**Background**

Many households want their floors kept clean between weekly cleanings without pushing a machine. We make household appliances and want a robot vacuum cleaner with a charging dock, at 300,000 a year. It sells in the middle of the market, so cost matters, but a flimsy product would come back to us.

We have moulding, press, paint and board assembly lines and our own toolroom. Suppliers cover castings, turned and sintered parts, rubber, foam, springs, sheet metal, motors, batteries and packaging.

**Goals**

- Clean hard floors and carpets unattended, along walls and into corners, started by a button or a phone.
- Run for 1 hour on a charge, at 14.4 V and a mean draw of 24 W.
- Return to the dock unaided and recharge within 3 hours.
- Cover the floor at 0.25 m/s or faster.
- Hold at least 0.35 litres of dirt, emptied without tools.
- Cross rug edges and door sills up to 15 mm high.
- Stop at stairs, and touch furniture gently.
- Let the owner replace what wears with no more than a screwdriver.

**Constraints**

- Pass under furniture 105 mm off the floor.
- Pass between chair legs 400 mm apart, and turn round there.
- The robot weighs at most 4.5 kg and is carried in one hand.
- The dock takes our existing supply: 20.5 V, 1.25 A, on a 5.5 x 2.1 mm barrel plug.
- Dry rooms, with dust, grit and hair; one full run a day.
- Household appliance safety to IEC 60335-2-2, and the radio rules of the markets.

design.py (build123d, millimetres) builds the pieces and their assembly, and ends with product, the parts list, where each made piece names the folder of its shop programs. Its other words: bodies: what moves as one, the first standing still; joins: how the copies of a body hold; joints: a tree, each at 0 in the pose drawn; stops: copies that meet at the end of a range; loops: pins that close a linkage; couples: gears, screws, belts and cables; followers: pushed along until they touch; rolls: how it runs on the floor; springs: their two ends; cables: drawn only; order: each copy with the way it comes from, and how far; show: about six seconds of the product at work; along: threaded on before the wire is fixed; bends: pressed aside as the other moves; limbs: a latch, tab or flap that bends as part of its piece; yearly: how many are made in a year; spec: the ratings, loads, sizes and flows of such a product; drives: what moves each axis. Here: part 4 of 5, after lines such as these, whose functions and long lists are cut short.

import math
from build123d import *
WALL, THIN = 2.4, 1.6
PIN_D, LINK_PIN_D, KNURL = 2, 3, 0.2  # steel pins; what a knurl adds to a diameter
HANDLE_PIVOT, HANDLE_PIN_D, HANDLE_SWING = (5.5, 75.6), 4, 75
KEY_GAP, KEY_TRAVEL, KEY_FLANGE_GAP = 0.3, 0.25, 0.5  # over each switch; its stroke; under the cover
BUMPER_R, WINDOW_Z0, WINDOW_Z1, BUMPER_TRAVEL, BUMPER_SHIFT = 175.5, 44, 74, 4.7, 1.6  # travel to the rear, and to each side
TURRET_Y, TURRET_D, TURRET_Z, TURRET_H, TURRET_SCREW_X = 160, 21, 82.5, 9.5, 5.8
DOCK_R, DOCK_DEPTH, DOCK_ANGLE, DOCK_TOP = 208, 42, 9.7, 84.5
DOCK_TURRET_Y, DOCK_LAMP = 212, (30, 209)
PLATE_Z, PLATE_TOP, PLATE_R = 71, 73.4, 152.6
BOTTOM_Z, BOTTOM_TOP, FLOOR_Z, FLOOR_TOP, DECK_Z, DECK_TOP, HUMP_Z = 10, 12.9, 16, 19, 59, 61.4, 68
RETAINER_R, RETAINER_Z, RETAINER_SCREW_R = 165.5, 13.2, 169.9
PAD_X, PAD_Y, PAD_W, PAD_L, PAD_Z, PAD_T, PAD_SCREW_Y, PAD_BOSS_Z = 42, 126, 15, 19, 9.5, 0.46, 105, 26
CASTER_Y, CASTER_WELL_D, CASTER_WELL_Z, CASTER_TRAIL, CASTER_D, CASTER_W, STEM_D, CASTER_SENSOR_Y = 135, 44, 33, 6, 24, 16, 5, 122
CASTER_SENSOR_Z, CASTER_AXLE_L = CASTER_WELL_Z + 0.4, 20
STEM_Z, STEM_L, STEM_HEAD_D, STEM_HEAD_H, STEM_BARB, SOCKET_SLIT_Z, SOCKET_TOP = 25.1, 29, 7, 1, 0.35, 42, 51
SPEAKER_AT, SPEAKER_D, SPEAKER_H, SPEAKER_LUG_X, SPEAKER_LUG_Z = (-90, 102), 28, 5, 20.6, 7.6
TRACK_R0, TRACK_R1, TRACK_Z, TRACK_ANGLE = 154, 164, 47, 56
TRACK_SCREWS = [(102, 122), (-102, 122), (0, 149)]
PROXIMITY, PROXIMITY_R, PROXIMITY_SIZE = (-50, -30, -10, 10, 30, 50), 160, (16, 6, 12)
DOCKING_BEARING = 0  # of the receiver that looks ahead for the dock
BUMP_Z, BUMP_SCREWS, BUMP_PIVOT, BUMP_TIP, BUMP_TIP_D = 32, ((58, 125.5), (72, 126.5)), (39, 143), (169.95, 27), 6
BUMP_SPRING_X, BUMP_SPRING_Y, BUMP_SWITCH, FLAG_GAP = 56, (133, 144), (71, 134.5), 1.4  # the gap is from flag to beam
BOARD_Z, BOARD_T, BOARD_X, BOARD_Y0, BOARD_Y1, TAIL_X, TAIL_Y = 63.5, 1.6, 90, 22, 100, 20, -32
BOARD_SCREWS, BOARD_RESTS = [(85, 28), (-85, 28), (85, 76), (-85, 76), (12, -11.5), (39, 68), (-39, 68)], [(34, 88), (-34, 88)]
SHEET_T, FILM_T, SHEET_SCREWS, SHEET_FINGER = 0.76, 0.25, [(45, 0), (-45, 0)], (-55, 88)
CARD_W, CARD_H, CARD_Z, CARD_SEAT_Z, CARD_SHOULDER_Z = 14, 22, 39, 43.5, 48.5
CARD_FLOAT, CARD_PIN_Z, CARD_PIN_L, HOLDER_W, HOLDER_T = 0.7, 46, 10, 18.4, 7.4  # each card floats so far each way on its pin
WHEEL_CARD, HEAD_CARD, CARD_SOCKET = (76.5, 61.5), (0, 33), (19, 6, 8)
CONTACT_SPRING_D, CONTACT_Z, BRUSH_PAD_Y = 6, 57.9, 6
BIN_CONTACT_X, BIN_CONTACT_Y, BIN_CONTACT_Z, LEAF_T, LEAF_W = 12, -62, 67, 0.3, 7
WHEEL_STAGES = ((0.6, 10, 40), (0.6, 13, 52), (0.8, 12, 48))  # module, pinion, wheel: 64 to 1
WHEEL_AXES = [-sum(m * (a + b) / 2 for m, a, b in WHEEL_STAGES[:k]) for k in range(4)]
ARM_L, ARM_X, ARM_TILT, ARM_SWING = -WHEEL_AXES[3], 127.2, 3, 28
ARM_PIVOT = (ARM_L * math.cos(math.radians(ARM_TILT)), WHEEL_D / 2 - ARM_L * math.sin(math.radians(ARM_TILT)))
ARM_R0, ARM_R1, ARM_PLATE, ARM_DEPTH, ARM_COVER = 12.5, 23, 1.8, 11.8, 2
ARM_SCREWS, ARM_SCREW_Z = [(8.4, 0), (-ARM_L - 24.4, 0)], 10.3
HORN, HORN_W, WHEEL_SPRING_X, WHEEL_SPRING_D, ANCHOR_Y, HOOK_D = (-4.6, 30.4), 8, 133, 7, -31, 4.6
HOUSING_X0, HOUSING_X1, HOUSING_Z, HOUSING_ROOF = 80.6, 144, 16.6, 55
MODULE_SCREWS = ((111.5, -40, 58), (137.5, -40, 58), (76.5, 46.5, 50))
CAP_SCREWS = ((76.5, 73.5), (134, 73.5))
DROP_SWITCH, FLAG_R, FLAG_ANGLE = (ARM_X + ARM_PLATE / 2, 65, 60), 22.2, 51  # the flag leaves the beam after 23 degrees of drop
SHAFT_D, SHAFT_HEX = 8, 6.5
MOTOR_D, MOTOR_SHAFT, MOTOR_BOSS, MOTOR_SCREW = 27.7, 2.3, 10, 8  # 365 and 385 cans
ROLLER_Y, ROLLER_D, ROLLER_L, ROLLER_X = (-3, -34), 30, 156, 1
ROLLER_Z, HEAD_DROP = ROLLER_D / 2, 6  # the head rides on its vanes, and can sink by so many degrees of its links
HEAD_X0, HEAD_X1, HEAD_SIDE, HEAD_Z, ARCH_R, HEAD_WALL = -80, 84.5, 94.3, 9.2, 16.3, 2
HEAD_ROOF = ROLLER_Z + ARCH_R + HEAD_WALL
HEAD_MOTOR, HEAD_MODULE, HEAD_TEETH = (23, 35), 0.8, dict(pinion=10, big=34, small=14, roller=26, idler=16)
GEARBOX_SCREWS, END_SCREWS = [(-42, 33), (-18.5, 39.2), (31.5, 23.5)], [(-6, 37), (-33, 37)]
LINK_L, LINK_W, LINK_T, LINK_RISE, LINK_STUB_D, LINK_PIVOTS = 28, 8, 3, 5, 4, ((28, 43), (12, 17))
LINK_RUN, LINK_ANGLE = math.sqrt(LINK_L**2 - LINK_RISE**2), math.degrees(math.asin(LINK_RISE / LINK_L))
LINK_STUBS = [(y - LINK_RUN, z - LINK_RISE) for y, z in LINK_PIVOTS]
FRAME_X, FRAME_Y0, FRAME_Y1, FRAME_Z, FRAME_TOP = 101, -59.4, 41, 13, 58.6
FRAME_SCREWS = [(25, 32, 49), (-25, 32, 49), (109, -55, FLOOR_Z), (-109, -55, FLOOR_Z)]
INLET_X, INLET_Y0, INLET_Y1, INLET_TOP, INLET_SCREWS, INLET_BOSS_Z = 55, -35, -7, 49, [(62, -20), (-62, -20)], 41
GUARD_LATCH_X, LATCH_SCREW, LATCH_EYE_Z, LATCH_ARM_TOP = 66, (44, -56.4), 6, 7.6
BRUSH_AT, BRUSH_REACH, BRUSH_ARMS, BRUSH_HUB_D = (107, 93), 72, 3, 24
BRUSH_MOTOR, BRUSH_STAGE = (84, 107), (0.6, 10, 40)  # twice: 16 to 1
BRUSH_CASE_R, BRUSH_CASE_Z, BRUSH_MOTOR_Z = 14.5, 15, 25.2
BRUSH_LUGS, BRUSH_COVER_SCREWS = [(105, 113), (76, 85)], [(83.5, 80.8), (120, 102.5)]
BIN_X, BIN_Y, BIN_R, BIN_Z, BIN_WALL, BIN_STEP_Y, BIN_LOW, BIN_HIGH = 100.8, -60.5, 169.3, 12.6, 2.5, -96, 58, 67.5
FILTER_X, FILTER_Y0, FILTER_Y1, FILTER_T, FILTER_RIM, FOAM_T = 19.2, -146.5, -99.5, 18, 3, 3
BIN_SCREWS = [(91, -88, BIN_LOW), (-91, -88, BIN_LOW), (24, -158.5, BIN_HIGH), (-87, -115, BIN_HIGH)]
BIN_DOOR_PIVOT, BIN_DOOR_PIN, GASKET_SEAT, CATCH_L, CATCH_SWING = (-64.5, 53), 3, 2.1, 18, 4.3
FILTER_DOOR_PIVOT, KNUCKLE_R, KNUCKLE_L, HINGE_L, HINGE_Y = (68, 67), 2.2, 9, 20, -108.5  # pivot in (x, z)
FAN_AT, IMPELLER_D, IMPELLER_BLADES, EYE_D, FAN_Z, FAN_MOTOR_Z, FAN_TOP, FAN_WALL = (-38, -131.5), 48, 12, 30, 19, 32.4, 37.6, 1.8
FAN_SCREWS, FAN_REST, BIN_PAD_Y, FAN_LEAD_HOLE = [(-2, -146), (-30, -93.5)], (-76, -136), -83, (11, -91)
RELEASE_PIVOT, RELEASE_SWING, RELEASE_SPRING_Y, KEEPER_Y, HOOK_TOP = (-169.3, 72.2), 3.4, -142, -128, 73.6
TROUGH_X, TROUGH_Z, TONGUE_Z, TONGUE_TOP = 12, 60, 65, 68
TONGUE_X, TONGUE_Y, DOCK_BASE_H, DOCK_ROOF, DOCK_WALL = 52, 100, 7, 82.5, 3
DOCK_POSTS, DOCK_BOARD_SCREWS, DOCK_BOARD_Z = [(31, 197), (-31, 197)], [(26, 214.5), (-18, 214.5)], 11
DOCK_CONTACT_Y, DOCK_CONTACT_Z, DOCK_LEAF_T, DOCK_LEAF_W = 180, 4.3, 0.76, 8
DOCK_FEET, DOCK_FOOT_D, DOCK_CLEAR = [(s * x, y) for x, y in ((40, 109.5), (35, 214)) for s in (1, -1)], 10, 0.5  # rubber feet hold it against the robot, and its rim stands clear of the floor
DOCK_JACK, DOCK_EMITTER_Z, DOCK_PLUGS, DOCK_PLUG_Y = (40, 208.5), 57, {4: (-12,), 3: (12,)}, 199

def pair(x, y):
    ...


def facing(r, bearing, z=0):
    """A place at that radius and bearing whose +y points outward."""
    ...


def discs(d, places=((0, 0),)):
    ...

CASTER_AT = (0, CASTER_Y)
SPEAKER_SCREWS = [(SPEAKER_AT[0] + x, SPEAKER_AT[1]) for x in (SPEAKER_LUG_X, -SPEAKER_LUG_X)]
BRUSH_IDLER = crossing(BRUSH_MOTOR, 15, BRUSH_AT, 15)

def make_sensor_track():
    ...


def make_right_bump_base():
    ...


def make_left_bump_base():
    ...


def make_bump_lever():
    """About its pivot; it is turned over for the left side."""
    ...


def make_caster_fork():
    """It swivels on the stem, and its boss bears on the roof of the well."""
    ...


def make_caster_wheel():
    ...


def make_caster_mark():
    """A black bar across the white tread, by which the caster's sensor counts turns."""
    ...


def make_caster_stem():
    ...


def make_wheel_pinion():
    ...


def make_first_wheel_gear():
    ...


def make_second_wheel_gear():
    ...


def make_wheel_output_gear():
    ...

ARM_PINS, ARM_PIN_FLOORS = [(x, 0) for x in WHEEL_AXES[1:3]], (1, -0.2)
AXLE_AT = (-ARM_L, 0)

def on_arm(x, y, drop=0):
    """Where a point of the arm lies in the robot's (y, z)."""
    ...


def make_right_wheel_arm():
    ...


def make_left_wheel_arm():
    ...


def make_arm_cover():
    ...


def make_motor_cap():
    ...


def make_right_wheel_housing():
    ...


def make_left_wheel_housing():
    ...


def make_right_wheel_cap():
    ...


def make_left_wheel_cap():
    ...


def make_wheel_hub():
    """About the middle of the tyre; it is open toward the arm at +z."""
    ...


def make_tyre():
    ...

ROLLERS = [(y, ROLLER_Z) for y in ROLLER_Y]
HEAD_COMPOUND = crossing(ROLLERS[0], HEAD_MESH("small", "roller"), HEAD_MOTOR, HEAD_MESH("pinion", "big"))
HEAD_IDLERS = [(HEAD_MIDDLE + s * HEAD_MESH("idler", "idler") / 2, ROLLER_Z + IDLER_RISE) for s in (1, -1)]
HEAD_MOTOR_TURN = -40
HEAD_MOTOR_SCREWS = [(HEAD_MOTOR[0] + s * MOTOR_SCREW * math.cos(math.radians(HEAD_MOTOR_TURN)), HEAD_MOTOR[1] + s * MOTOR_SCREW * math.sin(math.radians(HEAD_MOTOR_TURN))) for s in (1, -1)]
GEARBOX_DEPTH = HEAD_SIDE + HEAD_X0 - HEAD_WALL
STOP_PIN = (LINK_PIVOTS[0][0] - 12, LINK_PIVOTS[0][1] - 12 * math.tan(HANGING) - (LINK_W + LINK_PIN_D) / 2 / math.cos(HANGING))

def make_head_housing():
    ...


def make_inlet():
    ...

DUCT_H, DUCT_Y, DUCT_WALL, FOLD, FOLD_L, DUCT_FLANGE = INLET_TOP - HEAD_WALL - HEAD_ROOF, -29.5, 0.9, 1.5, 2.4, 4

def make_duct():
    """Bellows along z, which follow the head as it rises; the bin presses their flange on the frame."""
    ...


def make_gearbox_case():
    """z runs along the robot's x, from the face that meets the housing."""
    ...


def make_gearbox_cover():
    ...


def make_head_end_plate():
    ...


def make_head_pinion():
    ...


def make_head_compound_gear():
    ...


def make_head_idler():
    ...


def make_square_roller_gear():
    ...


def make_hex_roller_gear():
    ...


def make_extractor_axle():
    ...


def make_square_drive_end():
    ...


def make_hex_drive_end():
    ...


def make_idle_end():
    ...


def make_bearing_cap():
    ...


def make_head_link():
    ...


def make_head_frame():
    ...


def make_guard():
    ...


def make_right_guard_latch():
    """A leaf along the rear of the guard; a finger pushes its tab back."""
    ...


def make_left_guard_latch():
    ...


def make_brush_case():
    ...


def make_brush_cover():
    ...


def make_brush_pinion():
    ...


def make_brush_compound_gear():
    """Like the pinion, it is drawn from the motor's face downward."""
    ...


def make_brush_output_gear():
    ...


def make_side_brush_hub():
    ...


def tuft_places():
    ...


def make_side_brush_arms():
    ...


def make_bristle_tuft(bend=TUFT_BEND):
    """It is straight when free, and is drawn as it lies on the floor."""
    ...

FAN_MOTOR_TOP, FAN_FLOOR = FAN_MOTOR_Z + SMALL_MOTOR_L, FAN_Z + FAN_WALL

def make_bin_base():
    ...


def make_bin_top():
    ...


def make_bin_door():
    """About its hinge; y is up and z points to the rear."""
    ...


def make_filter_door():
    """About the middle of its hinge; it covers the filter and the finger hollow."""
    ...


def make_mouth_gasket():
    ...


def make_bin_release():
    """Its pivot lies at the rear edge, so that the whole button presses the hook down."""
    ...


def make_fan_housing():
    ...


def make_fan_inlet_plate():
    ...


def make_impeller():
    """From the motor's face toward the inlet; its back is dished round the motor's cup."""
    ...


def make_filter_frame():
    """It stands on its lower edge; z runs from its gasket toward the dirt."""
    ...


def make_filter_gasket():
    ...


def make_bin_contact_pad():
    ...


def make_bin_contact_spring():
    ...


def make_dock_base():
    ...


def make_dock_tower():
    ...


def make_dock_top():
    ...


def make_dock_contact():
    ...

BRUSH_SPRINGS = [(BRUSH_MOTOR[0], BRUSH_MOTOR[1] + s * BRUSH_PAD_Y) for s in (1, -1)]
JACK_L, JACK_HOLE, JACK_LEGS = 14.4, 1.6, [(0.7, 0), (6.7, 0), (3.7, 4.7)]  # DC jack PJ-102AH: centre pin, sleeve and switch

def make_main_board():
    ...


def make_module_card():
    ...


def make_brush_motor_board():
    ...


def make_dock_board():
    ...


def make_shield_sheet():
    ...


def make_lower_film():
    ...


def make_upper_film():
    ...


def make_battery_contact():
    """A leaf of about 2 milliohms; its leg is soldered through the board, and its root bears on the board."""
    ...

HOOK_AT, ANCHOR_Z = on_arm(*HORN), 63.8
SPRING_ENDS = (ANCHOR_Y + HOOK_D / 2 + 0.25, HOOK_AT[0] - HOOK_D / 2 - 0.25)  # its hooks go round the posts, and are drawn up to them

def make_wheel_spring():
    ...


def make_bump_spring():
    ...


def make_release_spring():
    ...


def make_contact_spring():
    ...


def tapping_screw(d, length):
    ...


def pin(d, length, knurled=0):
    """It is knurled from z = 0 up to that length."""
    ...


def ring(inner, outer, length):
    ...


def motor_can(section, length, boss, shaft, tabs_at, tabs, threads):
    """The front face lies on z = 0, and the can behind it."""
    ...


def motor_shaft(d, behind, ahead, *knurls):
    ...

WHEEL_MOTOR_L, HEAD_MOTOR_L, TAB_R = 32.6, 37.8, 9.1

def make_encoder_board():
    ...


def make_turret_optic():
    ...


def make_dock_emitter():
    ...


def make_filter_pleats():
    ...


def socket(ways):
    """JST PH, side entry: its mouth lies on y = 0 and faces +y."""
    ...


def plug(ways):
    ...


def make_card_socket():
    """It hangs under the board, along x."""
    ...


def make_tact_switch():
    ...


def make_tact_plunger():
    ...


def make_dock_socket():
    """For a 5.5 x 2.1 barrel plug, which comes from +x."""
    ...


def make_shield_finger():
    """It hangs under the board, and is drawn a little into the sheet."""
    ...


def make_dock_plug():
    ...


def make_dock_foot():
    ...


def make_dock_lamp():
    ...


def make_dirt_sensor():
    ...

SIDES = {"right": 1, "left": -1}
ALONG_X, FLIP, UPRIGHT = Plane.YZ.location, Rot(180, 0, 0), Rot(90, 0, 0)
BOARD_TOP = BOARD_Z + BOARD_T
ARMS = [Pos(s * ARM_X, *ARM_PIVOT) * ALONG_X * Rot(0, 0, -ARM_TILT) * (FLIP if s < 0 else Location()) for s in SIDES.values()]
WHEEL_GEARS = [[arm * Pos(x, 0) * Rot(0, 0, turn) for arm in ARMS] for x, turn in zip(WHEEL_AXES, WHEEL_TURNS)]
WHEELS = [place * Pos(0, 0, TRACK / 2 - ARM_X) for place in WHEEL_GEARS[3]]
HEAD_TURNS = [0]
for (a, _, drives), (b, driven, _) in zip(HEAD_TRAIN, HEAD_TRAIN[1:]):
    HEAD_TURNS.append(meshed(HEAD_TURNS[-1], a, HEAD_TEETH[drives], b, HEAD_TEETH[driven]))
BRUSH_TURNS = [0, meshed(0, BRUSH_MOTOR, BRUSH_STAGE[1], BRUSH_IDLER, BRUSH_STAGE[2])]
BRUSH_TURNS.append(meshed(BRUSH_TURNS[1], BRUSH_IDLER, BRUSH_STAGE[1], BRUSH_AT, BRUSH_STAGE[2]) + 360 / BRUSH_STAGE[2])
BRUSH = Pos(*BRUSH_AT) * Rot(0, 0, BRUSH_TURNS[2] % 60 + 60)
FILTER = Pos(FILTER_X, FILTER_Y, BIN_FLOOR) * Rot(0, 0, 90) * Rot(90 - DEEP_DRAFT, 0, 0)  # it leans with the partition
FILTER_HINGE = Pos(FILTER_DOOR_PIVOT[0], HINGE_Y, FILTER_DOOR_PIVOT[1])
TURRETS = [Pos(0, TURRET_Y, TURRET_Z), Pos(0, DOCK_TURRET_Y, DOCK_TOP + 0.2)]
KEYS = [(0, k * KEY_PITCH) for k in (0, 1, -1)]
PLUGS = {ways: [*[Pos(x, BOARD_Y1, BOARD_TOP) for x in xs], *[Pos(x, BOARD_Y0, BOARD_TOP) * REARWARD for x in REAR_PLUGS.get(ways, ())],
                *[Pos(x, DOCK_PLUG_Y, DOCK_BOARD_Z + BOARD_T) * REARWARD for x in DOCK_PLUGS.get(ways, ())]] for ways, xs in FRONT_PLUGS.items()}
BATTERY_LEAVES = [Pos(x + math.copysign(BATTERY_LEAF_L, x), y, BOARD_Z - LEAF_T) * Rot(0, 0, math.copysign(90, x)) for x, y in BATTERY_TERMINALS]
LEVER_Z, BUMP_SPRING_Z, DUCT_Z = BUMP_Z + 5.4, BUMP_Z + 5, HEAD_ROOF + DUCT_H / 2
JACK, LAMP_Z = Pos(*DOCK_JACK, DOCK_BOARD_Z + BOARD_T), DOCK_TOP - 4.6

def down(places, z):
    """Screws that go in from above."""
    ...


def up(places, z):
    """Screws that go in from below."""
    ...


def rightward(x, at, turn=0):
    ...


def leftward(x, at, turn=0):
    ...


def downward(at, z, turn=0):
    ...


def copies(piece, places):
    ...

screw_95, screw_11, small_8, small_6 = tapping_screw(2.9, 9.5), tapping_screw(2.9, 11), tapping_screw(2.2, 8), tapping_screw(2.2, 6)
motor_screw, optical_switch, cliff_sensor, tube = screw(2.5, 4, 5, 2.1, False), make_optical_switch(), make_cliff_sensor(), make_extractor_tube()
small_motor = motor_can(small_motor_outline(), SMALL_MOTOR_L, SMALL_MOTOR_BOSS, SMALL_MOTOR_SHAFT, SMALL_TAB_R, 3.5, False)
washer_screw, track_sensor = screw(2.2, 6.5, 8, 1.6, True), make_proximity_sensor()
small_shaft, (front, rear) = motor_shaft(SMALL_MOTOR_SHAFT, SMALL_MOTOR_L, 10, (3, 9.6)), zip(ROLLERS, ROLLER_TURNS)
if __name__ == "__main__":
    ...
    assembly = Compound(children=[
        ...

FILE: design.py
        *copies(small_8, down(SPEAKER_SCREWS, FLOOR_TOP + SPEAKER_LUG_Z + 2)),  # Speaker screw
        Location() * make_sensor_track(),  # Sensor track-1
        *copies(screw_95, down(TRACK_SCREWS, TRACK_Z + 2)),  # Track screw
        *copies(track_sensor, [facing(PROXIMITY_R, a, TRACK_Z + 2) for a in PROXIMITY]),  # Proximity sensor
        facing(PROXIMITY_R, DOCKING_BEARING, TRACK_Z + 2) * track_sensor,  # Docking receiver-1
        Location() * make_right_bump_base(),  # Right bump base-1
        Location() * make_left_bump_base(),  # Left bump base-1
        *copies(screw_95, down([p for at in BUMP_SCREWS for p in pair(*at)], BUMP_Z + 2)),  # Bump base screw
        *copies(make_bump_lever(), [Pos(*at, LEVER_Z) * Rot(0, a, 0) for at, a in zip(pair(*BUMP_PIVOT), (0, 180))]),  # Bump lever
        *copies(washer_screw, down(pair(*BUMP_PIVOT), BUMP_Z + 8.4)),  # Bump lever screw
        *copies(make_bump_spring(), [Pos(*at, BUMP_SPRING_Z) * Rot(-90, 0, 0) for at in pair(BUMP_SPRING_X, BUMP_SPRING_Y[0])]),  # Bump spring
        *copies(optical_switch, down(pair(*BUMP_SWITCH), BUMP_Z - 0.6)),  # Bump switch
        Pos(*CASTER_AT) * make_caster_fork(),  # Caster fork-1
        Pos(*CASTER_AT, STEM_Z) * make_caster_stem(),  # Caster stem-1
        rightward(0, (CASTER_Y - CASTER_TRAIL, CASTER_D / 2)) * make_caster_wheel(),  # Caster wheel-1
        rightward(0, (CASTER_Y - CASTER_TRAIL, CASTER_D / 2)) * make_caster_mark(),  # Caster mark-1
        leftward(CASTER_AXLE_L / 2, (CASTER_Y - CASTER_TRAIL, CASTER_D / 2)) * pin(LINK_PIN_D, CASTER_AXLE_L),  # Caster axle-1
        Pos(0, 0, DECK_TOP) * make_shield_sheet(),  # Shield sheet-1
        *copies(small_6, down(SHEET_SCREWS, DECK_TOP + SHEET_T)),  # Shield screw
        Pos(0, 0, DECK_TOP + SHEET_T) * make_lower_film(),  # Lower film-1
        Pos(0, 0, PLATE_Z - FILM_T) * make_upper_film(),  # Upper film-1
        Pos(0, 0, BOARD_Z) * make_main_board(),  # Main board-1
        *copies(small_6, down(BOARD_SCREWS, BOARD_TOP)),  # Board screw
        *copies(socket(6), PLUGS[6]),  # Sensor socket
        *copies(plug(6), PLUGS[6]),  # Sensor plug
        *copies(socket(4), PLUGS[4]),  # Four-way socket
        *copies(plug(4), PLUGS[4]),  # Four-way plug
        *copies(socket(3), PLUGS[3]),  # Three-way socket
        *copies(plug(3), PLUGS[3]),  # Three-way plug
        *copies(socket(2), PLUGS[2]),  # Power socket
        *copies(plug(2), PLUGS[2]),  # Power plug
        *copies(make_card_socket(), [*[p * Rot(0, 0, 90) for p in down(pair(*WHEEL_CARD), BOARD_Z)], Pos(*HEAD_CARD, BOARD_Z)]),  # Card socket
        *copies(make_tact_switch(), down(KEYS, BOARD_TOP)),  # Key switch
        *copies(make_tact_plunger(), down(KEYS, BOARD_TOP)),  # Key switch plunger
        *copies(make_battery_contact(), BATTERY_LEAVES),  # Battery contact
        *copies(make_contact_spring(), down(BRUSH_SPRINGS, CONTACT_Z)),  # Contact spring
        Pos(*SHEET_FINGER, BOARD_Z) * make_shield_finger(),  # Shield finger-1
        *copies(make_bin_contact_spring(), down(pair(BIN_CONTACT_X, BIN_CONTACT_Y), BIN_CONTACT_Z)),  # Bin contact spring

        *copies(small_6, down(pair(BIN_CONTACT_X, BIN_CONTACT_Y), BIN_CONTACT_Z + LEAF_T)),  # Bin contact screw
        Location() * make_right_wheel_housing(),  # Right wheel housing-1
        Location() * make_left_wheel_housing(),  # Left wheel housing-1
        *copies(screw_95, [p for x, y, z in MODULE_SCREWS for p in up(pair(x, y), z - WALL)]),  # Wheel module screw
        Location() * make_right_wheel_cap(),  # Right wheel cap-1
        Location() * make_left_wheel_cap(),  # Left wheel cap-1
        *copies(small_8, [p for at in CAP_SCREWS for p in up(pair(*at), HOUSING_Z - 2)]),  # Wheel cap screw
        ARMS[0] * make_right_wheel_arm(),  # Right wheel arm-1
        ARMS[1] * make_left_wheel_arm(),  # Left wheel arm-1
        *copies(make_arm_cover(), ARMS),  # Arm cover
        *copies(small_8, [arm * Pos(*at, ARM_DEPTH) for at in ARM_SCREWS for arm in ARMS]),  # Arm cover screw
        *copies(make_motor_cap(), ARMS),  # Motor cap
        *copies(motor_can(discs(MOTOR_D), WHEEL_MOTOR_L, MOTOR_BOSS, MOTOR_SHAFT, TAB_R, 5, True), [arm * Rot(0, 0, 90) for arm in ARMS]),  # Wheel motor
        *copies(motor_shaft(MOTOR_SHAFT, 39.5, 7.6, (3.2, 7.2), (-38.8, -36.3)), ARMS),  # Wheel motor shaft
        *copies(motor_screw, [arm * Pos(0, s * MOTOR_SCREW, ARM_PLATE) for s in (1, -1) for arm in ARMS]),  # Wheel motor screw
        *copies(make_encoder_board(), [arm * Pos(0, 0, -WHEEL_MOTOR_L) * Rot(0, 0, 90) for arm in ARMS]),  # Encoder board
        *copies(ring(MOTOR_SHAFT - 0.04, 11, 2.5), [arm * Pos(0, 0, -38.8) for arm in ARMS]),  # Encoder magnet
        *copies(make_wheel_pinion(), WHEEL_GEARS[0]),  # Wheel pinion
        *copies(make_first_wheel_gear(), WHEEL_GEARS[1]),  # First wheel gear
        *copies(make_second_wheel_gear(), WHEEL_GEARS[2]),  # Second wheel gear
        *copies(make_wheel_output_gear(), WHEEL_GEARS[3]),  # Wheel output gear
        *copies(pin(PIN_D, 12, 2), [arm * Pos(*ARM_PINS[0], ARM_PIN_FLOORS[0]) for arm in ARMS]),  # First gear pin
        *copies(pin(PIN_D, 14, 1.9), [arm * Pos(*ARM_PINS[1], ARM_PIN_FLOORS[1]) for arm in ARMS]),  # Second gear pin
        *copies(ring(SHAFT_D, 12, 10), [arm * Pos(*AXLE_AT, -8.2) for arm in ARMS]),  # Wheel bush
        *copies(make_wheel_hub(), WHEELS),  # Wheel hub
        *copies(make_tyre(), WHEELS),  # Tyre
        *copies(screw_95, [wheel * Pos(0, 0, -6) * FLIP for wheel in WHEELS]),  # Wheel screw
        *copies(make_wheel_spring(), [Pos(x, y, ANCHOR_Z) * Rot(-90, 0, 0) for x, y in pair(WHEEL_SPRING_X, SPRING_ENDS[0])]),  # Wheel spring
        *copies(optical_switch, up(pair(*DROP_SWITCH[:2]), DROP_SWITCH[2])),  # Wheel drop switch
        *copies(make_module_card(), [*[rightward(x - BOARD_T / 2, (y, CARD_Z)) for x, y in pair(*WHEEL_CARD)], Pos(HEAD_CARD[0], HEAD_CARD[1] + BOARD_T / 2, CARD_Z) * UPRIGHT]),  # Module card
        *copies(pin(PIN_D, CARD_PIN_L, 2), [rightward(WHEEL_CARD[0] - HOLDER_T / 2, (WHEEL_CARD[1], CARD_PIN_Z)), leftward(HOLDER_T / 2 - WHEEL_CARD[0], (WHEEL_CARD[1], CARD_PIN_Z)), Pos(HEAD_CARD[0], HEAD_CARD[1] - HOLDER_T / 2 + CARD_PIN_L, CARD_PIN_Z) * UPRIGHT]),  # Card pin
        Location() * make_head_frame(),  # Head frame-1
        *copies(screw_95, [Pos(x, y, z - 2) * FLIP for x, y, z in FRAME_SCREWS]),  # Head frame screw
        *copies(make_head_link(), [rightward(s * (HEAD_SIDE + 0.3 + LINK_T / 2) - LINK_T / 2, at, LINK_ANGLE) for at in LINK_PIVOTS for s in (1, -1)]),  # Head link
        *copies(pin(LINK_PIN_D, 6, 2.2), [p for at in (*LINK_PIVOTS, STOP_PIN) for p in (leftward(FRAME_X - 0.1, at), rightward(0.1 - FRAME_X, at))]),  # Link pin
        Location() * make_head_housing(),  # Head housing-1
        Location() * make_inlet(),  # Inlet-1
        *copies(small_8, down(INLET_SCREWS, INLET_BOSS_Z + 2)),  # Inlet screw
        Pos(0, DUCT_Y, DUCT_Z) * UPRIGHT * make_duct(),  # Duct-1
        Pos(20, (INLET_Y1 - 22) / 2, (HEAD_ROOF + INLET_TOP) / 2) * Rot(-math.degrees(math.atan2(INLET_TOP - HEAD_ROOF, INLET_Y1 + 22)), 0, 0) * make_dirt_sensor(),  # Dirt sensor-1
        rightward(HEAD_X0, (0, 0)) * make_gearbox_case(),  # Gearbox case-1
        rightward(HEAD_X0 - GEARBOX_DEPTH, (0, 0)) * make_gearbox_cover(),  # Gearbox cover-1
        rightward(HEAD_X1, (0, 0)) * make_head_end_plate(),  # Head end plate-1
        *copies(small_8, [*[rightward(HEAD_X1 + HEAD_WALL, at) for at in END_SCREWS], *[leftward(HEAD_X0 - HEAD_WALL, at) for at in END_SCREWS]]),  # Head end screw
        *copies(small_8, [leftward(-HEAD_SIDE, at) for at in GEARBOX_SCREWS]),  # Gearbox screw
        leftward(HEAD_X0, HEAD_MOTOR, HEAD_MOTOR_TURN) * motor_can(discs(MOTOR_D), HEAD_MOTOR_L, MOTOR_BOSS, MOTOR_SHAFT, TAB_R, 5, True),  # Extractor motor-1
        leftward(HEAD_X0, HEAD_MOTOR) * motor_shaft(MOTOR_SHAFT, HEAD_MOTOR_L, 12, (7.8, 11.7)),  # Extractor motor shaft-1
        *copies(motor_screw, [leftward(HEAD_X0 - HEAD_WALL, at) for at in HEAD_MOTOR_SCREWS]),  # Extractor motor screw
        leftward(HEAD_X0, HEAD_MOTOR) * make_head_pinion(),  # Head pinion-1
        leftward(HEAD_X0, HEAD_COMPOUND, HEAD_TURNS[1]) * make_head_compound_gear(),  # Head compound gear-1
        *copies(make_head_idler(), [leftward(HEAD_X0, at, turn) for at, turn in zip(HEAD_IDLERS, HEAD_TURNS[3:])]),  # Head idler
        *copies(pin(PIN_D, 14, 1.9), [leftward(HEAD_X0 - 0.1, at) for at in (HEAD_COMPOUND, *HEAD_IDLERS)]),  # Head gear pin
        leftward(HEAD_X0, *front) * make_square_roller_gear(),  # Square roller gear-1
        leftward(HEAD_X0, *rear) * make_hex_roller_gear(),  # Hex roller gear-1
        rightward(ROLLER_X, *front) * tube,  # Front extractor-1
        rightward(ROLLER_X, *rear) * tube,  # Rear extractor-1
        *copies(make_extractor_axle(), [rightward(ROLLER_X, *roller) for roller in (front, rear)]),  # Extractor axle
        leftward(ROLLER_X - ROLLER_L / 2, *front) * make_square_drive_end(),  # Square drive end-1
        leftward(ROLLER_X - ROLLER_L / 2, *rear) * make_hex_drive_end(),  # Hex drive end-1
        *copies(make_idle_end(), [rightward(ROLLER_X + ROLLER_L / 2, *roller) for roller in (front, rear)]),  # Idle end
        *copies(make_bearing_cap(), [rightward(HEAD_X1 + 0.3, at) for at in ROLLERS]),  # Bearing cap
        Location() * make_guard(),  # Guard-1
        Location() * make_right_guard_latch(),  # Right guard latch-1
        Location() * make_left_guard_latch(),  # Left guard latch-1
        *copies(small_6, up(pair(*LATCH_SCREW), LATCH_EYE_Z - THIN)),  # Guard latch screw
        Location() * make_brush_case(),  # Brush case-1
        Location() * make_brush_cover(),  # Brush cover-1
        *copies(small_8, up(BRUSH_COVER_SCREWS, BRUSH_CASE_Z - 2)),  # Brush cover screw
        *copies(screw_95, up(BRUSH_LUGS, BRUSH_MOTOR_Z - 1)),  # Brush module screw
        downward(BRUSH_MOTOR, BRUSH_MOTOR_Z) * small_motor,  # Side brush motor-1
        downward(BRUSH_MOTOR, BRUSH_MOTOR_Z) * small_shaft,  # Side brush motor shaft-1
        Pos(*BRUSH_MOTOR, CONTACT_Z - BOARD_T) * make_brush_motor_board(),  # Brush motor board-1
        downward(BRUSH_MOTOR, BRUSH_MOTOR_Z) * make_brush_pinion(),  # Brush pinion-1
        downward(BRUSH_IDLER, BRUSH_MOTOR_Z, BRUSH_TURNS[1]) * make_brush_compound_gear(),  # Brush compound gear-1
        downward(BRUSH_IDLER, BRUSH_MOTOR_Z) * pin(PIN_D, 12, 2),  # Brush gear pin-1
        downward(BRUSH_AT, BRUSH_MOTOR_Z, BRUSH_TURNS[2]) * make_brush_output_gear(),  # Brush output gear-1
        BRUSH * make_side_brush_hub(),  # Side brush hub-1
        BRUSH * make_side_brush_arms(),  # Side brush arms-1
        *copies(make_bristle_tuft(), [BRUSH * place for place in tuft_places()]),  # Bristle tuft
        downward(BRUSH_AT, 5.6) * tapping_screw(2.9, 8),  # Side brush screw-1
        Location() * make_bin_base(),  # Bin base-1
        Location() * make_bin_top(),  # Bin top-1
        *copies(small_8, [Pos(*at) for at in BIN_SCREWS]),  # Bin screw
        Pos(0, *BIN_DOOR_PIVOT) * UPRIGHT * make_bin_door(),  # Bin door-1
        Pos(0, BIN_DOOR_PIVOT[0] + GASKET_SEAT, DUCT_Z) * Rot(-90, 0, 0) * make_mouth_gasket(),  # Mouth gasket-1
        Location() * make_bin_release(),  # Bin release-1
        Pos(0, KEEPER_Y, TONGUE_TOP) * washer_screw,  # Release screw-1
        Pos(0, RELEASE_SPRING_Y, TROUGH_Z) * make_release_spring(),  # Release spring-1
        *copies(make_bin_contact_pad(), down(pair(BIN_CONTACT_X, BIN_PAD_Y), BIN_LOW - PAD_T)),  # Bin contact pad
        FILTER * make_filter_frame(),  # Filter frame-1
        FILTER * make_filter_pleats(),  # Filter pleats-1
        FILTER * Pos(0, 0, -FOAM_T) * make_filter_gasket(),  # Filter gasket-1
        FILTER_HINGE * make_filter_door(),  # Filter door-1
        FILTER_HINGE * Pos(0, BIN_STEP_Y - HINGE_Y) * UPRIGHT * pin(PIN_D, HINGE_L, 4),  # Filter door pin-1
        Location() * make_fan_inlet_plate(),  # Fan inlet plate-1
        Location() * make_fan_housing(),  # Fan housing-1
        *copies(small_8, down(FAN_SCREWS, FAN_FLOOR + FAN_WALL)),  # Fan screw
        downward(FAN_AT, FAN_MOTOR_Z) * small_motor,  # Fan motor-1
        downward(FAN_AT, FAN_MOTOR_Z) * small_shaft,  # Fan motor shaft-1
        downward(FAN_AT, FAN_MOTOR_Z) * make_impeller(),  # Impeller-1
        Location() * make_dock_base(),  # Dock base-1
        *copies(make_dock_foot(), down(DOCK_FEET, 0)),  # Dock foot
        Location() * make_dock_tower(),  # Dock tower-1
        *copies(screw_95, up(DOCK_POSTS, DOCK_CONTACT_Z + DOCK_LEAF_T)),  # Dock tower screw
        Location() * make_dock_top(),  # Dock top-1
        TURRETS[1] * make_turret_optic(),  # Dock beacon-1
        Pos(*DOCK_LAMP, LAMP_Z) * make_dock_lamp(),  # Dock lamp-1
        *copies(small_6, up(pair(TURRET_SCREW_X, DOCK_TURRET_Y), DOCK_ROOF)),  # Dock turret screw
        Pos(0, DOCK_R - DOCK_DEPTH / 2 + 7, DOCK_EMITTER_Z) * UPRIGHT * make_dock_emitter(),  # Dock emitter-1
        *copies(make_dock_contact(), down(pair(PAD_X, DOCK_CONTACT_Y), DOCK_CONTACT_Z)),  # Dock contact
        *copies(small_6, up(pair(PAD_X, DOCK_CONTACT_Y), DOCK_CONTACT_Z)),  # Dock contact screw
        Pos(0, 0, DOCK_BOARD_Z) * make_dock_board(),  # Dock board-1
        *copies(small_6, down(DOCK_BOARD_SCREWS, DOCK_BOARD_Z + BOARD_T)),  # Dock board screw
        JACK * make_dock_socket(),  # Dock socket-1
        JACK * rightward(JACK_L, (0, 6.5)) * make_dock_plug(),  # Dock plug-1
    ])


# ======== The product

X, Y, Z, NX, NY, NZ = [1, 0, 0], [0, 1, 0], [0, 0, 1], [-1, 0, 0], [0, -1, 0], [0, 0, -1]
BLACK, RIM_GREY, BLUE, YELLOW, WHITE, RED = "#17181a plastic", "#25272b plastic", "#3d5fb0 plastic", "#f0c419 plastic", "#ecebe4 plastic", "#5c1016 plastic"
POM = "acetal (POM)"


def made(material, finish, *names, **more):
    return {name: {"folder": name.lower().replace(" ", "_"), "material": material, "finish": finish, **more} for name in names}


def standard(size, *names):
    return {name: {"bought": size} for name in names}


def bought(name, what, material, finish, grams, **more):
    return {name: {"bought": what, "material": material, "finish": finish, "grams": grams, **more}}


def knurled_pins(d, length, *names):
    return {name: {"bought": f"knurled pin {d} x {length}, ground, straight knurl at one end", "material": "steel", "finish": "steel", "grams": round(0.0062 * d * d * length, 2)} for name in names}


def washer_screws(*names):
    thread = {"male": True, "d": 2.2, "pitch": -1, "from": [0, 0, 0], "to": [0, 0, -6.5]}
    return {name: {"bought": "washer-head screw for plastics 2.2 x 6.5", "material": "steel", "finish": "zinc steel", "grams": 0.6, "threads": [thread]} for name in names}


def motor(name, what, grams, threads=False):
    tapped = {"threads": [{"male": False, "d": 2.5, "pitch": 0.45, "from": [x, 0, 0], "to": [x, 0, -3.5]} for x in (MOTOR_SCREW, -MOTOR_SCREW)]} if threads else {}
    return bought(name, what, "steel", "zinc steel", grams, **tapped) | bought(name + " shaft", what, "steel", "steel", 1.3)


def each(name, *numbers):
    """each("Pin", 3): the first three copies; each("Pin", 2, 4): the second and fourth."""
    return [f"{name}-{k}" for k in (range(1, numbers[0] + 1) if len(numbers) == 1 else numbers)]


def put(what, way=None, travel=90, **more):
    return {"put": [what] if isinstance(what, str) else what, **({"from": way, "travel": travel} if way else {}), **more}


def group(name, *steps):
    return {"group": name, "steps": list(steps)}


def hinge(name, on, moves, at, axis, **more):
    return {"name": name, "type": "hinge", "on": on, "moves": moves, "at": list(at), "axis": axis, **more}


def geared(follows, drive, follower, driver, teeth_follower, teeth_driver):
    return {"follows": follows, "drive": drive, "ratio": -teeth_driver / teeth_follower, "between": [follower, driver]}


BATTERY = "lithium-ion battery pack 14.4 V 1.8 Ah, 4 cells, with protection circuit and thermistor"
TACT = "tactile switch 6 x 6 x 5, surface mount, 1.6 N"
pieces = {
    **made("ABS", BLACK, "Chassis", "Right side insert", "Left side insert", "Retaining band", "Bumper retainer", "Bottom plate", "Battery door", "Contact backing", "Speaker housing", "Sensor track"),
    **made("ABS", BLACK, "Right bump base", "Left bump base", "Right wheel arm", "Left wheel arm", "Motor cap", "Wheel hub", "Bin top", "Fan housing", "Fan inlet plate", "Impeller", "Dock base", "Dock tower"),
    **made("ABS", RIM_GREY, "Top plate", "Bin release"),
    **made("ABS", "#94807a paint", "Faceplate"),
    **made("PC", "#08090c plastic", "Centre cover", "Ring key", "Bumper window", "Turret cap", "Dock top"),
    **made("PC-ABS", "#08090c plastic", "Handle"),
    **made("PC-ABS", RIM_GREY, "Bumper"),
    **made("PC", "silver paint", "Clean key"),
    **made("PC", "clear", "Key carrier", "Turret lens"),
    **made("PC", RED, "Guard", "Bin base", "Bin door", "Filter door"),
    **made("ABS", BLUE, "Right wheel housing", "Left wheel housing", "Right wheel cap", "Left wheel cap", "Head frame"),
    **made("PA6", BLUE, "Brush case", "Brush cover"),
    **made("PA6", "#8d9094 plastic", "Arm cover", "Gearbox case", "Gearbox cover"),
    **made("ABS", "#8d9094 plastic", "Head housing", "Inlet", "Head end plate"),
    **made("ABS", YELLOW, "Filter frame"),
    **made(POM, WHITE, "Wheel pinion", "First wheel gear", "Second wheel gear", "Wheel output gear", "Head pinion", "Head compound gear", "Head idler", "Square roller gear", "Hex roller gear"),
    **made(POM, WHITE, "Brush pinion", "Brush compound gear", "Brush output gear", "Caster wheel"),
    **made(POM, BLACK, "Handle clamp", "Bump lever", "Caster fork", "Caster mark", "Head link"),
    **made(POM, YELLOW, "Square drive end", "Hex drive end", "Idle end", "Right guard latch", "Left guard latch", "Side brush hub"),
    **made("PA6", YELLOW, "Bearing cap"),
    **made("TPE", "#6d6e70 rubber", "Tyre"),
    **made("TPE", WHITE, "Side brush arms"),
    **made("TPE", "#b9b7ab rubber", "Front extractor", folder="extractor_tube"),
    **made("TPE", "#595b59 rubber", "Rear extractor", folder="extractor_tube"),
    **made("rubber EPDM", "black rubber", "Duct"),
    **made("foam", "dark grey foam", "Mouth gasket", "Filter gasket"),
    **made("PET", "clear", "Lower film", "Upper film"),
    **made("galvanised steel DX51D", "zinc steel", "Shield sheet"),
    **made("cold-heading steel C10C", "zinc steel", "Caster stem"),
    **made("stainless steel 304", "stainless steel", "Extractor axle", "Release spring"),
    **made("spring steel", "blackened steel", "Wheel spring", "Bump spring"),
    **made("stainless steel 304", "nickel", "Contact spring"),
    **made("phosphor bronze", "nickel", "Charging contact", "Bin contact pad"),
    **made("phosphor bronze", "nickel", "Battery contact", "Bin contact spring", "Dock contact", flexible=True),
    **made("FR4", "green", "Main board", "Module card", "Brush motor board", "Dock board"),
    **standard("TAPPING 2.9x9.5", "Top plate screw", "Handle screw", "Backing screw", "Track screw", "Bump base screw", "Wheel module screw", "Wheel screw", "Head frame screw", "Brush module screw", "Dock tower screw"),
    **standard("TAPPING 2.9x11", "Bottom plate screw", "Battery door screw"),
    **standard("TAPPING 2.9x8", "Side brush screw"),
    **standard("TAPPING 2.2x8", "Key carrier screw", "Speaker screw", "Retainer screw", "Turret screw", "Wheel cap screw", "Arm cover screw", "Inlet screw", "Head end screw", "Gearbox screw", "Brush cover screw", "Bin screw", "Fan screw"),
    **standard("TAPPING 2.2x6", "Guard latch screw", "Shield screw", "Board screw", "Bin contact screw", "Dock contact screw", "Dock board screw", "Dock turret screw"),
    **standard("ISO7045 M2.5x4", "Wheel motor screw", "Extractor motor screw"),
    **knurled_pins(PIN_D, 14, "Second gear pin", "Head gear pin"),
    **knurled_pins(PIN_D, 12, "First gear pin", "Brush gear pin"),
    **knurled_pins(PIN_D, CARD_PIN_L, "Card pin"),
    **knurled_pins(PIN_D, HINGE_L, "Filter door pin"),
    **knurled_pins(LINK_PIN_D, 6, "Link pin"),
    **bought("Caster axle", f"plain pin {LINK_PIN_D} x {CASTER_AXLE_L}, ground", "steel", "steel", 1.1),
    "Dock lamp": {"bought": "LED 3", "finish": "green plastic"},
    **washer_screws("Bump lever screw", "Release screw"),
    **bought("Wheel bush", "sintered bronze bush 8 x 12 x 10", "sintered bronze", "bronze", 4.3),
    **motor("Wheel motor", "brushed DC motor 365 with knurled shaft at both ends and suppression capacitors, 14.4 V, 9000 rpm, 7 mN m", 68, True),
    **motor("Extractor motor", "brushed DC motor 385 with knurled shaft and suppression capacitors, 14.4 V, 9500 rpm, 12 mN m", 85, True),
    **motor("Side brush motor", "brushed DC motor 280 with knurled shaft and suppression capacitors, 14.4 V, 9500 rpm, 2.2 mN m", 41.5),
    **motor("Fan motor", "brushed DC motor 280 with knurled shaft and suppression capacitors, 14.4 V, 15000 rpm, 3.5 mN m", 41.5),
    **bought("Encoder board", "magnetic encoder for motor shafts, Hall board, 8 counts a turn", "FR4", "green", 1.5),
    **bought("Encoder magnet", "plastic-bonded ferrite encoder magnet 11 x 2.3 x 2.5, 8 poles", "ferrite", "dark grey", 1),
    **bought("Battery", BATTERY, "ABS", "#3a7d44 plastic", 330),
    **bought("Battery terminal", BATTERY, "nickel silver", "nickel", 0.2),
    **bought("Cliff sensor", "infrared reflective cliff sensor in a clear snap-in housing", "PC", "clear", 4),
    **bought("Caster sensor", "infrared reflective sensor in a clear snap-in housing", "PC", "clear", 4),
    **bought("Proximity sensor", "infrared proximity sensor, emitter and detector in a snap-in housing", "PC", BLACK, 2),
    **bought("Bump switch", "slotted optical switch, 4.6 mm gap, barbed housing", "PC", BLACK, 0.8),
    **bought("Wheel drop switch", "slotted optical switch, 4.6 mm gap, barbed housing", "PC", BLACK, 0.8),
    **bought("Infrared receiver", "infrared receiver 38 kHz", "PC", BLACK, 0.3),
    **bought("Docking receiver", "pair of infrared receivers 38 kHz, left and right of a vane, in a snap-in housing", "PC", BLACK, 2),
    **bought("Dock beacon", "infrared emitter 940 nm, all round", "PC", BLACK, 0.3),
    **bought("Dock emitter", "infrared emitter module 940 nm, a left and a right beam, each with its own lead", "PC", "#08090c plastic", 3),
    **bought("Dirt sensor", "piezo disc 15 mm", "brass C260", "brass", 0.6),
    **bought("Speaker", "mylar speaker, 28 mm round, 8 ohm, 0.5 W", "steel", "zinc steel", 5.5),
    **bought("Sensor socket", "JST PH header, 6 ways, side entry, surface mount, 2 A", "PA6", WHITE, 0.6),
    **bought("Sensor plug", "JST PH plug, 6 ways, 2 A", "PA6", WHITE, 0.5),
    **bought("Four-way socket", "JST PH header, 4 ways, side entry, surface mount, 2 A", "PA6", WHITE, 0.45),
    **bought("Four-way plug", "JST PH plug, 4 ways, 2 A", "PA6", WHITE, 0.35),
    **bought("Three-way socket", "JST PH header, 3 ways, side entry, surface mount, 2 A", "PA6", WHITE, 0.4),
    **bought("Three-way plug", "JST PH plug, 3 ways, 2 A", "PA6", WHITE, 0.3),
    **bought("Power socket", "JST PH header, 2 ways, side entry, surface mount, 2 A", "PA6", WHITE, 0.3),
    **bought("Power plug", "JST PH plug, 2 ways, 2 A", "PA6", WHITE, 0.2),
    **bought("Card socket", "card-edge socket for blind mating, 2 x 4 ways, 2.54 pitch, surface mount, 3 A", "PBT-GF30", BLACK, 1.5),
    **bought("Shield finger", "EMC spring finger, surface mount, working height 1.3", "phosphor bronze", "gold", 0.01, flexible=True),
    **bought("Key switch", TACT, "PA6", BLACK, 0.25),
    **bought("Key switch plunger", TACT, POM, "grey plastic", 0.03),
    **bought("Bristle tuft", "tuft of nylon bristles", "PA6", WHITE, 0.15, flexible=True),
    **bought("Filter pleats", "pleated filter medium, 41 x 46 x 16", "paper", "white", 4),
    **bought("Dock foot", "self-adhesive rubber foot 10 x 5", "rubber", "black rubber", 0.4),
    **bought("Dock socket", "DC socket 5.5 x 2.1 for boards, PJ-102AH, 5 A", "PBT-GF30", BLACK, 1.5),
    **bought("Dock plug", "DC plug 5.5 x 2.1 on the cord of a 20.5 V 1.25 A supply", "PVC", BLACK, 5),
}

DOCK = [*(name + "-1" for name in ("Dock base", "Dock tower", "Dock top", "Dock beacon", "Dock lamp", "Dock emitter", "Dock board", "Dock socket", "Dock plug")), "Turret lens-2", "Turret cap-2", *each("Dock foot", 4),
        *(f"{ways}-way {part}-2" for ways in ("Three", "Four") for part in ("socket", "plug")),
        *(copy for name in ("Dock tower screw", "Dock turret screw", "Dock contact", "Dock contact screw", "Dock board screw") for copy in each(name, 2))]
UNDER_BOARD = [*each("Card socket", 3), *each("Battery contact", 4), *each("Contact spring", 2), "Shield finger-1"]
LATCHES = ["Right guard latch-1", "Left guard latch-1"]
bodies = {
    "frame": ["Chassis-1"],
    "handle": ["Handle-1"],
    "bumper": ["Bumper-1", "Bumper window-1", "Bumper retainer-1", *each("Retainer screw", 10), "Turret lens-1", "Turret cap-1", "Infrared receiver-1", *each("Turret screw", 2)],
    "caster": ["Caster fork-1", "Caster axle-1"],
    "caster wheel": ["Caster wheel-1", "Caster mark-1"],
    **{f"plunger {k}": [f"Key switch plunger-{k}"] for k in (1, 2, 3)},
    "head": ["Head housing-1", "Inlet-1", *each("Inlet screw", 2), "Duct-1", "Dirt sensor-1", "Gearbox case-1", "Gearbox cover-1", "Head end plate-1", *each("Head end screw", 4), *each("Gearbox screw", 3),
             "Extractor motor-1", *each("Extractor motor screw", 2), *each("Head gear pin", 3), *each("Bearing cap", 2), "Guard-1", *LATCHES, *each("Guard latch screw", 2)],  # the duct's far end stays on the frame
    **{f"link {k}": [f"Head link-{k}"] for k in range(1, 5)},
    "extractor rotor": ["Extractor motor shaft-1", "Head pinion-1"],
    "head compound gear": ["Head compound gear-1"],
    **{f"idler {k}": [f"Head idler-{k}"] for k in (1, 2)},
    "front extractor": ["Front extractor-1", "Extractor axle-1", "Square drive end-1", "Idle end-1", "Square roller gear-1"],
    "rear extractor": ["Rear extractor-1", "Extractor axle-2", "Hex drive end-1", "Idle end-2", "Hex roller gear-1"],
    "side brush": ["Brush output gear-1", "Side brush hub-1", "Side brush arms-1", *each("Bristle tuft", 3), "Side brush screw-1"],
    "brush compound gear": ["Brush compound gear-1"],
    "brush rotor": ["Side brush motor shaft-1", "Brush pinion-1"],
    "bin": ["Bin base-1", "Bin top-1", *each("Bin screw", 4), "Release screw-1", "Filter door pin-1", *each("Bin contact pad", 2), "Filter frame-1", "Filter pleats-1", "Filter gasket-1", "Fan inlet plate-1", "Fan housing-1", *each("Fan screw", 2), "Fan motor-1", "Release spring-1"],
    "bin door": ["Bin door-1", "Mouth gasket-1"],
    "bin release": ["Bin release-1"],
    "filter door": ["Filter door-1"],
    "impeller": ["Fan motor shaft-1", "Impeller-1"],
    "dock": DOCK,
}
joins = [
    *[[copy, "Top plate-1", "press"] for copy in ("Right side insert-1", "Left side insert-1")],  # the faceplate shuts them in
    *[[copy, "Top plate-1", "snap"] for copy in ("Faceplate-1", "Retaining band-1", "Centre cover-1")],
    *[[copy, "Key carrier-1", "glue"] for copy in ("Clean key-1", *each("Ring key", 2))],
    ["Upper film-1", "Top plate-1", "glue"], ["Lower film-1", "Shield sheet-1", "glue"],
    ["Bumper window-1", "Bumper-1", "glue"], ["Infrared receiver-1", "Bumper-1", "glue"],
    *[[f"Turret cap-{k}", f"Turret lens-{k}", "glue"] for k in (1, 2)],
    *[[copy, "Chassis-1", "snap"] for copy in (*each("Cliff sensor", 6), "Caster sensor-1")],
    *[[copy, "Sensor track-1", "snap"] for copy in (*each("Proximity sensor", 6), "Docking receiver-1")],
    *[[copy, "Main board-1", "solder"] for copy in (*each("Sensor socket", 6), *each("Power socket", 3), "Four-way socket-1", "Three-way socket-1", *each("Key switch", 3), *UNDER_BOARD)],
    *[[copy, "Dock board-1", "solder"] for copy in ("Four-way socket-2", "Three-way socket-2")],
    *[[f"{kind} plug-{k + 1}", f"{kind} socket-{k + 1}", "press"] for kind, count in (("Sensor", 6), ("Power", 3), ("Four-way", 2), ("Three-way", 2)) for k in range(count)],  # friction locks
    ["Caster stem-1", "Chassis-1", "snap"], ["Caster axle-1", "Caster fork-1", "snap"], ["Caster mark-1", "Caster wheel-1", "press"],
    *[[copy, "Head frame-1", "press"] for copy in (*each("Link pin", 6), "Card pin-3")],
    *[[copy, "Gearbox case-1", "press"] for copy in each("Head gear pin", 3)],
    ["Head pinion-1", "Extractor motor shaft-1", "press"], ["Duct-1", "Inlet-1", "glue"], ["Dirt sensor-1", "Inlet-1", "glue"],
    *[[copy, f"Extractor axle-{k}", "press"] for k, ends in enumerate((("Front extractor-1", "Square drive end-1", "Idle end-1"), ("Rear extractor-1", "Hex drive end-1", "Idle end-2")), 1) for copy in ends],
    *[[copy, "Head housing-1", "snap"] for copy in LATCHES],
    ["Side brush motor-1", "Brush case-1", "press"], ["Brush gear pin-1", "Brush case-1", "press"], ["Brush pinion-1", "Side brush motor shaft-1", "press"], ["Brush motor board-1", "Side brush motor-1", "solder"],
    ["Side brush arms-1", "Side brush hub-1", "press"], *[["Side brush arms-1", copy, "overmould"] for copy in each("Bristle tuft", 3)],
    ["Filter door pin-1", "Bin top-1", "press"], *[[copy, "Bin top-1", "glue"] for copy in each("Bin contact pad", 2)],
    ["Mouth gasket-1", "Bin door-1", "glue"], ["Filter pleats-1", "Filter frame-1", "glue"], ["Filter gasket-1", "Filter frame-1", "glue"], ["Fan motor-1", "Fan housing-1", "press"], ["Impeller-1", "Fan motor shaft-1", "press"],
    ["Dock top-1", "Dock tower-1", "glue"], ["Dock beacon-1", "Dock top-1", "glue"], ["Dock lamp-1", "Dock top-1", "glue"], ["Dock emitter-1", "Dock tower-1", "glue"], ["Dock socket-1", "Dock board-1", "solder"], ["Dock plug-1", "Dock socket-1", "press"],
    *[[copy, "Dock base-1", "glue"] for copy in each("Dock foot", 4)],
]
joints = [
    hinge("handle", "frame", "handle", (0, *HANDLE_PIVOT), X, range=[0, HANDLE_SWING], holds_by="hand"),
    {"name": "bumper", "type": "slide", "on": "frame", "moves": "bumper", "at": [0, TURRET_Y, RETAINER_Z], "axis": NY, "range": [0, BUMPER_TRAVEL]},  # it also shifts and rocks to each side
    hinge("caster swivel", "frame", "caster", (*CASTER_AT, 30), Z, after={"dock": 60}),
    hinge("caster wheel", "caster", "caster wheel", (0, CASTER_Y - CASTER_TRAIL, CASTER_D / 2), NX),
    hinge("head float", "frame", "link 1", (HEAD_SIDE + 2, *LINK_PIVOTS[0]), NX, range=[-HEAD_DROP, round(2 * LINK_ANGLE, 1)], holds_by="load", lifted=True),
    hinge("head on link", "link 1", "head", (HEAD_SIDE + 2, *LINK_STUBS[0]), X),
    *[hinge(f"link {k}", "frame", f"link {k}", (s * (HEAD_SIDE + 2), *LINK_PIVOTS[level]), NX) for k, s, level in ((2, -1, 0), (3, 1, 1), (4, -1, 1))],
    hinge("front extractor", "head", "front extractor", (0, *ROLLERS[0]), NX),
    hinge("rear extractor", "head", "rear extractor", (0, *ROLLERS[1]), NX),
    hinge("head compound gear", "head", "head compound gear", (HEAD_X0 - 7, *HEAD_COMPOUND), NX),
    hinge("extractor rotor", "head", "extractor rotor", (HEAD_X0, *HEAD_MOTOR), NX),
    *[hinge(f"idler {k}", "head", f"idler {k}", (HEAD_X0 - 7, *at), NX) for k, at in enumerate(HEAD_IDLERS, 1)],
    hinge("side brush", "frame", "side brush", (*BRUSH_AT, BRUSH_CASE_Z), Z),
    hinge("brush compound gear", "frame", "brush compound gear", (*BRUSH_IDLER, 19), Z),
    hinge("brush rotor", "frame", "brush rotor", (*BRUSH_MOTOR, BRUSH_MOTOR_Z), Z),
    {"name": "bin", "type": "slide", "on": "frame", "moves": "bin", "at": [0, -110, 40], "axis": NY, "range": [0, 125], "comes_out": True, "after": {"bin release": RELEASE_SWING}, "holds_by": ["Bin release-1", "Top plate-1"]},
    hinge("bin release", "bin", "bin release", (0, *RELEASE_PIVOT), NX, range=[0, RELEASE_SWING]),
    hinge("bin door", "bin", "bin door", (0, *BIN_DOOR_PIVOT), X, range=[0, 80], holds_by=["Bin door-1", "Bin base-1"], after={"bin release": RELEASE_SWING, "bin": 125, "door catch": CATCH_SWING}),
    hinge("filter door", "bin", "filter door", FILTER_HINGE.position, Y, range=[0, 112], after={"bin release": RELEASE_SWING, "bin": 125}),
    *[{"name": f"plunger {k}", "type": "slide", "on": "frame", "moves": f"plunger {k}", "at": [*at, BOARD_TOP + 3], "axis": NZ, "range": [0, KEY_TRAVEL]} for k, at in enumerate(KEYS, 1)],
    hinge("impeller", "bin", "impeller", (*FAN_AT, FAN_MOTOR_Z), Z),
    {"name": "dock", "type": "slide", "on": "frame", "moves": "dock", "at": [0, PAD_Y, PAD_Z], "axis": Y, "range": [0, 420], "loose": True},  # the dock stands free, and stays on the floor as the robot backs off
]
couples = [
    geared("head compound gear", "front extractor", "Head compound gear-1", "Square roller gear-1", HEAD_TEETH["small"], HEAD_TEETH["roller"]),
    geared("extractor rotor", "head compound gear", "Head pinion-1", "Head compound gear-1", HEAD_TEETH["pinion"], HEAD_TEETH["big"]),
    geared("idler 1", "front extractor", "Head idler-1", "Square roller gear-1", HEAD_TEETH["idler"], HEAD_TEETH["roller"]),
    geared("idler 2", "idler 1", "Head idler-2", "Head idler-1", 1, 1),
    geared("rear extractor", "idler 2", "Hex roller gear-1", "Head idler-2", HEAD_TEETH["roller"], HEAD_TEETH["idler"]),
    geared("brush compound gear", "side brush", "Brush compound gear-1", "Brush output gear-1", *BRUSH_STAGE[1:]),
    geared("brush rotor", "brush compound gear", "Brush pinion-1", "Brush compound gear-1", *BRUSH_STAGE[1:]),
]

stops = [
    *[{"joint": "handle", "at": at, "between": ["Handle-1", "Top plate-1"]} for at in (0, HANDLE_SWING)],
    {"joint": "bumper", "at": 0, "between": ["Bumper retainer-1", "Chassis-1"]},
    *[{"joint": "bumper", "at": BUMPER_TRAVEL, "between": between} for between in (["Bumper-1", "Top plate-1"], ["Bumper retainer-1", "Chassis-1"])],
    {"joint": "head float", "at": -HEAD_DROP, "between": ["Head link-1", "Link pin-5"]},
    {"joint": "head float", "at": round(2 * LINK_ANGLE, 1), "between": ["Inlet-1", "Chassis-1"]},
    {"joint": "filter door", "at": 0, "between": ["Filter door-1", "Bin top-1"]},
    {"joint": "bin release", "at": 0, "between": ["Bin release-1", "Release screw-1"]},
    {"joint": "bin release", "at": RELEASE_SWING, "between": ["Bin release-1", "Bin top-1"]},
]
springs = [{"copy": "Release spring-1", "from": ["bin", [0, RELEASE_SPRING_Y, TROUGH_Z]], "to": ["bin release", [0, RELEASE_SPRING_Y, TONGUE_Z]]}]
drives = [
    {"joint": "front extractor", "by": ["Extractor motor-1", "Extractor motor shaft-1"], "rated": 0.065, "peak": 0.16, "speed": 7500},
    {"joint": "side brush", "by": ["Side brush motor-1", "Side brush motor shaft-1"], "rated": 0.03, "peak": 0.12, "speed": 2400},
    {"joint": "impeller", "by": ["Fan motor-1", "Fan motor shaft-1"], "rated": 0.0035, "peak": 0.012, "speed": 84000},
]
followers, wheel_modules = [{"joint": f"plunger {k}", "between": [f"Key switch plunger-{k}", "Key carrier-1"], "toward": -1} for k in (1, 2, 3)], []
for k, (side, s) in enumerate(SIDES.items(), 1):
    arm, housing, cap, out, inward = f"{side.title()} wheel arm-1", f"{side.title()} wheel housing-1", f"{side.title()} wheel cap-1", [s, 0, 0], [-s, 0, 0]
    pins = [f"First gear pin-{k}", f"Second gear pin-{k}"]
    train = [(f"{side} rotor", f"Wheel pinion-{k}"), (f"{side} first gear", f"First wheel gear-{k}"), (f"{side} second gear", f"Second wheel gear-{k}"), (f"{side} wheel", f"Wheel output gear-{k}")]
    bodies[f"{side} arm"] = [arm, *(f"{name}-{k}" for name in ("Arm cover", "Motor cap", "Wheel motor", "Encoder board", "Wheel bush")), *(c for name in ("Arm cover screw", "Wheel motor screw") for c in each(name, k, k + 2)), *pins]
    bodies |= {body: [gear] for body, gear in train} | {f"{side} bump lever": [f"Bump lever-{k}"]}
    bodies[f"{side} rotor"] += [f"Wheel motor shaft-{k}", f"Encoder magnet-{k}"]
    bodies[f"{side} wheel"] += [f"Wheel hub-{k}", f"Tyre-{k}", f"Wheel screw-{k}"]
    joins += [*[[copy, arm, "press"] for copy in (f"Motor cap-{k}", f"Wheel bush-{k}", *pins)], *[[f"{name}-{k}", f"Wheel motor shaft-{k}", "press"] for name in ("Wheel pinion", "Encoder magnet")],
              [f"Encoder board-{k}", f"Wheel motor-{k}", "solder"], [f"Tyre-{k}", f"Wheel hub-{k}", "press"], [f"Card pin-{k}", housing, "press"], [f"Wheel drop switch-{k}", housing, "glue"],
              [f"Bump switch-{k}", f"{side.title()} bump base-1", "press"]]
    joints += [hinge(f"{side} wheel drop", "frame", f"{side} arm", (s * ARM_X, *ARM_PIVOT), X, range=[0, ARM_SWING], lifted=True),
               *[hinge(body, f"{side} arm", body, (s * ARM_X, *on_arm(x, 0)), NX) for (body, _), x in zip(train, WHEEL_AXES)],
               hinge(f"{side} bump lever", "frame", f"{side} bump lever", (s * BUMP_PIVOT[0], BUMP_PIVOT[1], LEVER_Z), [0, 0, -s], range=[0, 9])]
    couples += [geared(a, b, gear_a, gear_b, *stage[1:]) for (a, gear_a), (b, gear_b), stage in zip(train, train[1:], WHEEL_STAGES)][::-1]
    followers.append({"joint": f"{side} bump lever", "between": [f"Bump lever-{k}", "Bumper-1"], "toward": -1})
    stops += [{"joint": f"{side} wheel drop", "at": 0, "between": [f"Arm cover-{k}", housing]}, {"joint": f"{side} wheel drop", "at": ARM_SWING, "between": [arm, housing]}]
    springs += [{"copy": f"Wheel spring-{k}", "from": ["frame", [s * WHEEL_SPRING_X, SPRING_ENDS[0], ANCHOR_Z]], "to": [f"{side} arm", [s * WHEEL_SPRING_X, SPRING_ENDS[1], ANCHOR_Z]]},
                {"copy": f"Bump spring-{k}", "from": ["frame", [s * BUMP_SPRING_X, BUMP_SPRING_Y[0], BUMP_SPRING_Z]], "to": [f"{side} bump lever", [s * BUMP_SPRING_X, BUMP_SPRING_Y[1], BUMP_SPRING_Z]]}]
    drives.append({"joint": f"{side} wheel", "by": [f"Wheel motor-{k}", f"Wheel motor shaft-{k}"], "rated": 0.35, "peak": 0.9, "speed": 800})
    wheel_modules += [
        group(f"{side} drive", put(arm), put(f"Wheel bush-{k}", inward, 20), put(pins, out, 20), put([f"Wheel motor-{k}", f"Wheel motor shaft-{k}"], inward, 60),
              put(each("Wheel motor screw", k, k + 2), out, 20), put(f"Encoder board-{k}", inward, 15), put(f"Encoder magnet-{k}", inward, 10), put(f"Motor cap-{k}", inward, 10),
              *[put(f"{name}-{k}", out, 35) for name in ("Wheel output gear", "First wheel gear", "Wheel pinion", "Second wheel gear", "Arm cover")], put(each("Arm cover screw", k, k + 2), out, 15),
              put(f"Wheel hub-{k}", inward, 70), put(f"Tyre-{k}", inward, 70), put(f"Wheel screw-{k}", inward, 70)),
        group(f"{side} wheel module", put(housing), put(f"@{side} drive", NZ, 70), put(cap, NZ, 30), put(each("Wheel cap screw", k, k + 2), NZ, 20),
              put(f"Wheel spring-{k}", Z, 20), put(f"Wheel drop switch-{k}", Z, 20), put(f"Module card-{k}", Z, 30), put(f"Card pin-{k}", inward, 15)),
        put(f"@{side} wheel module", NZ), put(each("Wheel module screw", k, k + 2, k + 4), NZ)]

order = [
    put("Chassis-1"),
    put(each("Charging contact", 2), Z), put(each("Contact backing", 2), Z), put(each("Backing screw", 2), Z),
    put([*each("Cliff sensor", 6), "Caster sensor-1", "Speaker-1"], Z), put("Speaker housing-1", Z), put(each("Speaker screw", 2), Z),
    put(["Right bump base-1", "Left bump base-1"], Z), put(each("Bump base screw", 4), Z), put(each("Bump switch", 2), Z), put(each("Bump lever", 2), Z), put(each("Bump lever screw", 2), Z), put(each("Bump spring", 2), Z),
    put("Sensor track-1", Z), put(each("Track screw", 3), Z), put([*each("Proximity sensor", 6), "Docking receiver-1"], Z),
    put(each("Bin contact spring", 2), Z), put(each("Bin contact screw", 2), Z), put("Shield sheet-1", Z), put(each("Shield screw", 2), Z), put("Lower film-1", Z),
    group("main board", put("Main board-1"), put([*each("Sensor socket", 6), *each("Power socket", 3), "Four-way socket-1", "Three-way socket-1"], Z, 15), *[put([f"Key switch-{k}", f"Key switch plunger-{k}"], Z, 15) for k in (1, 2, 3)], put(UNDER_BOARD, NZ, 15)),
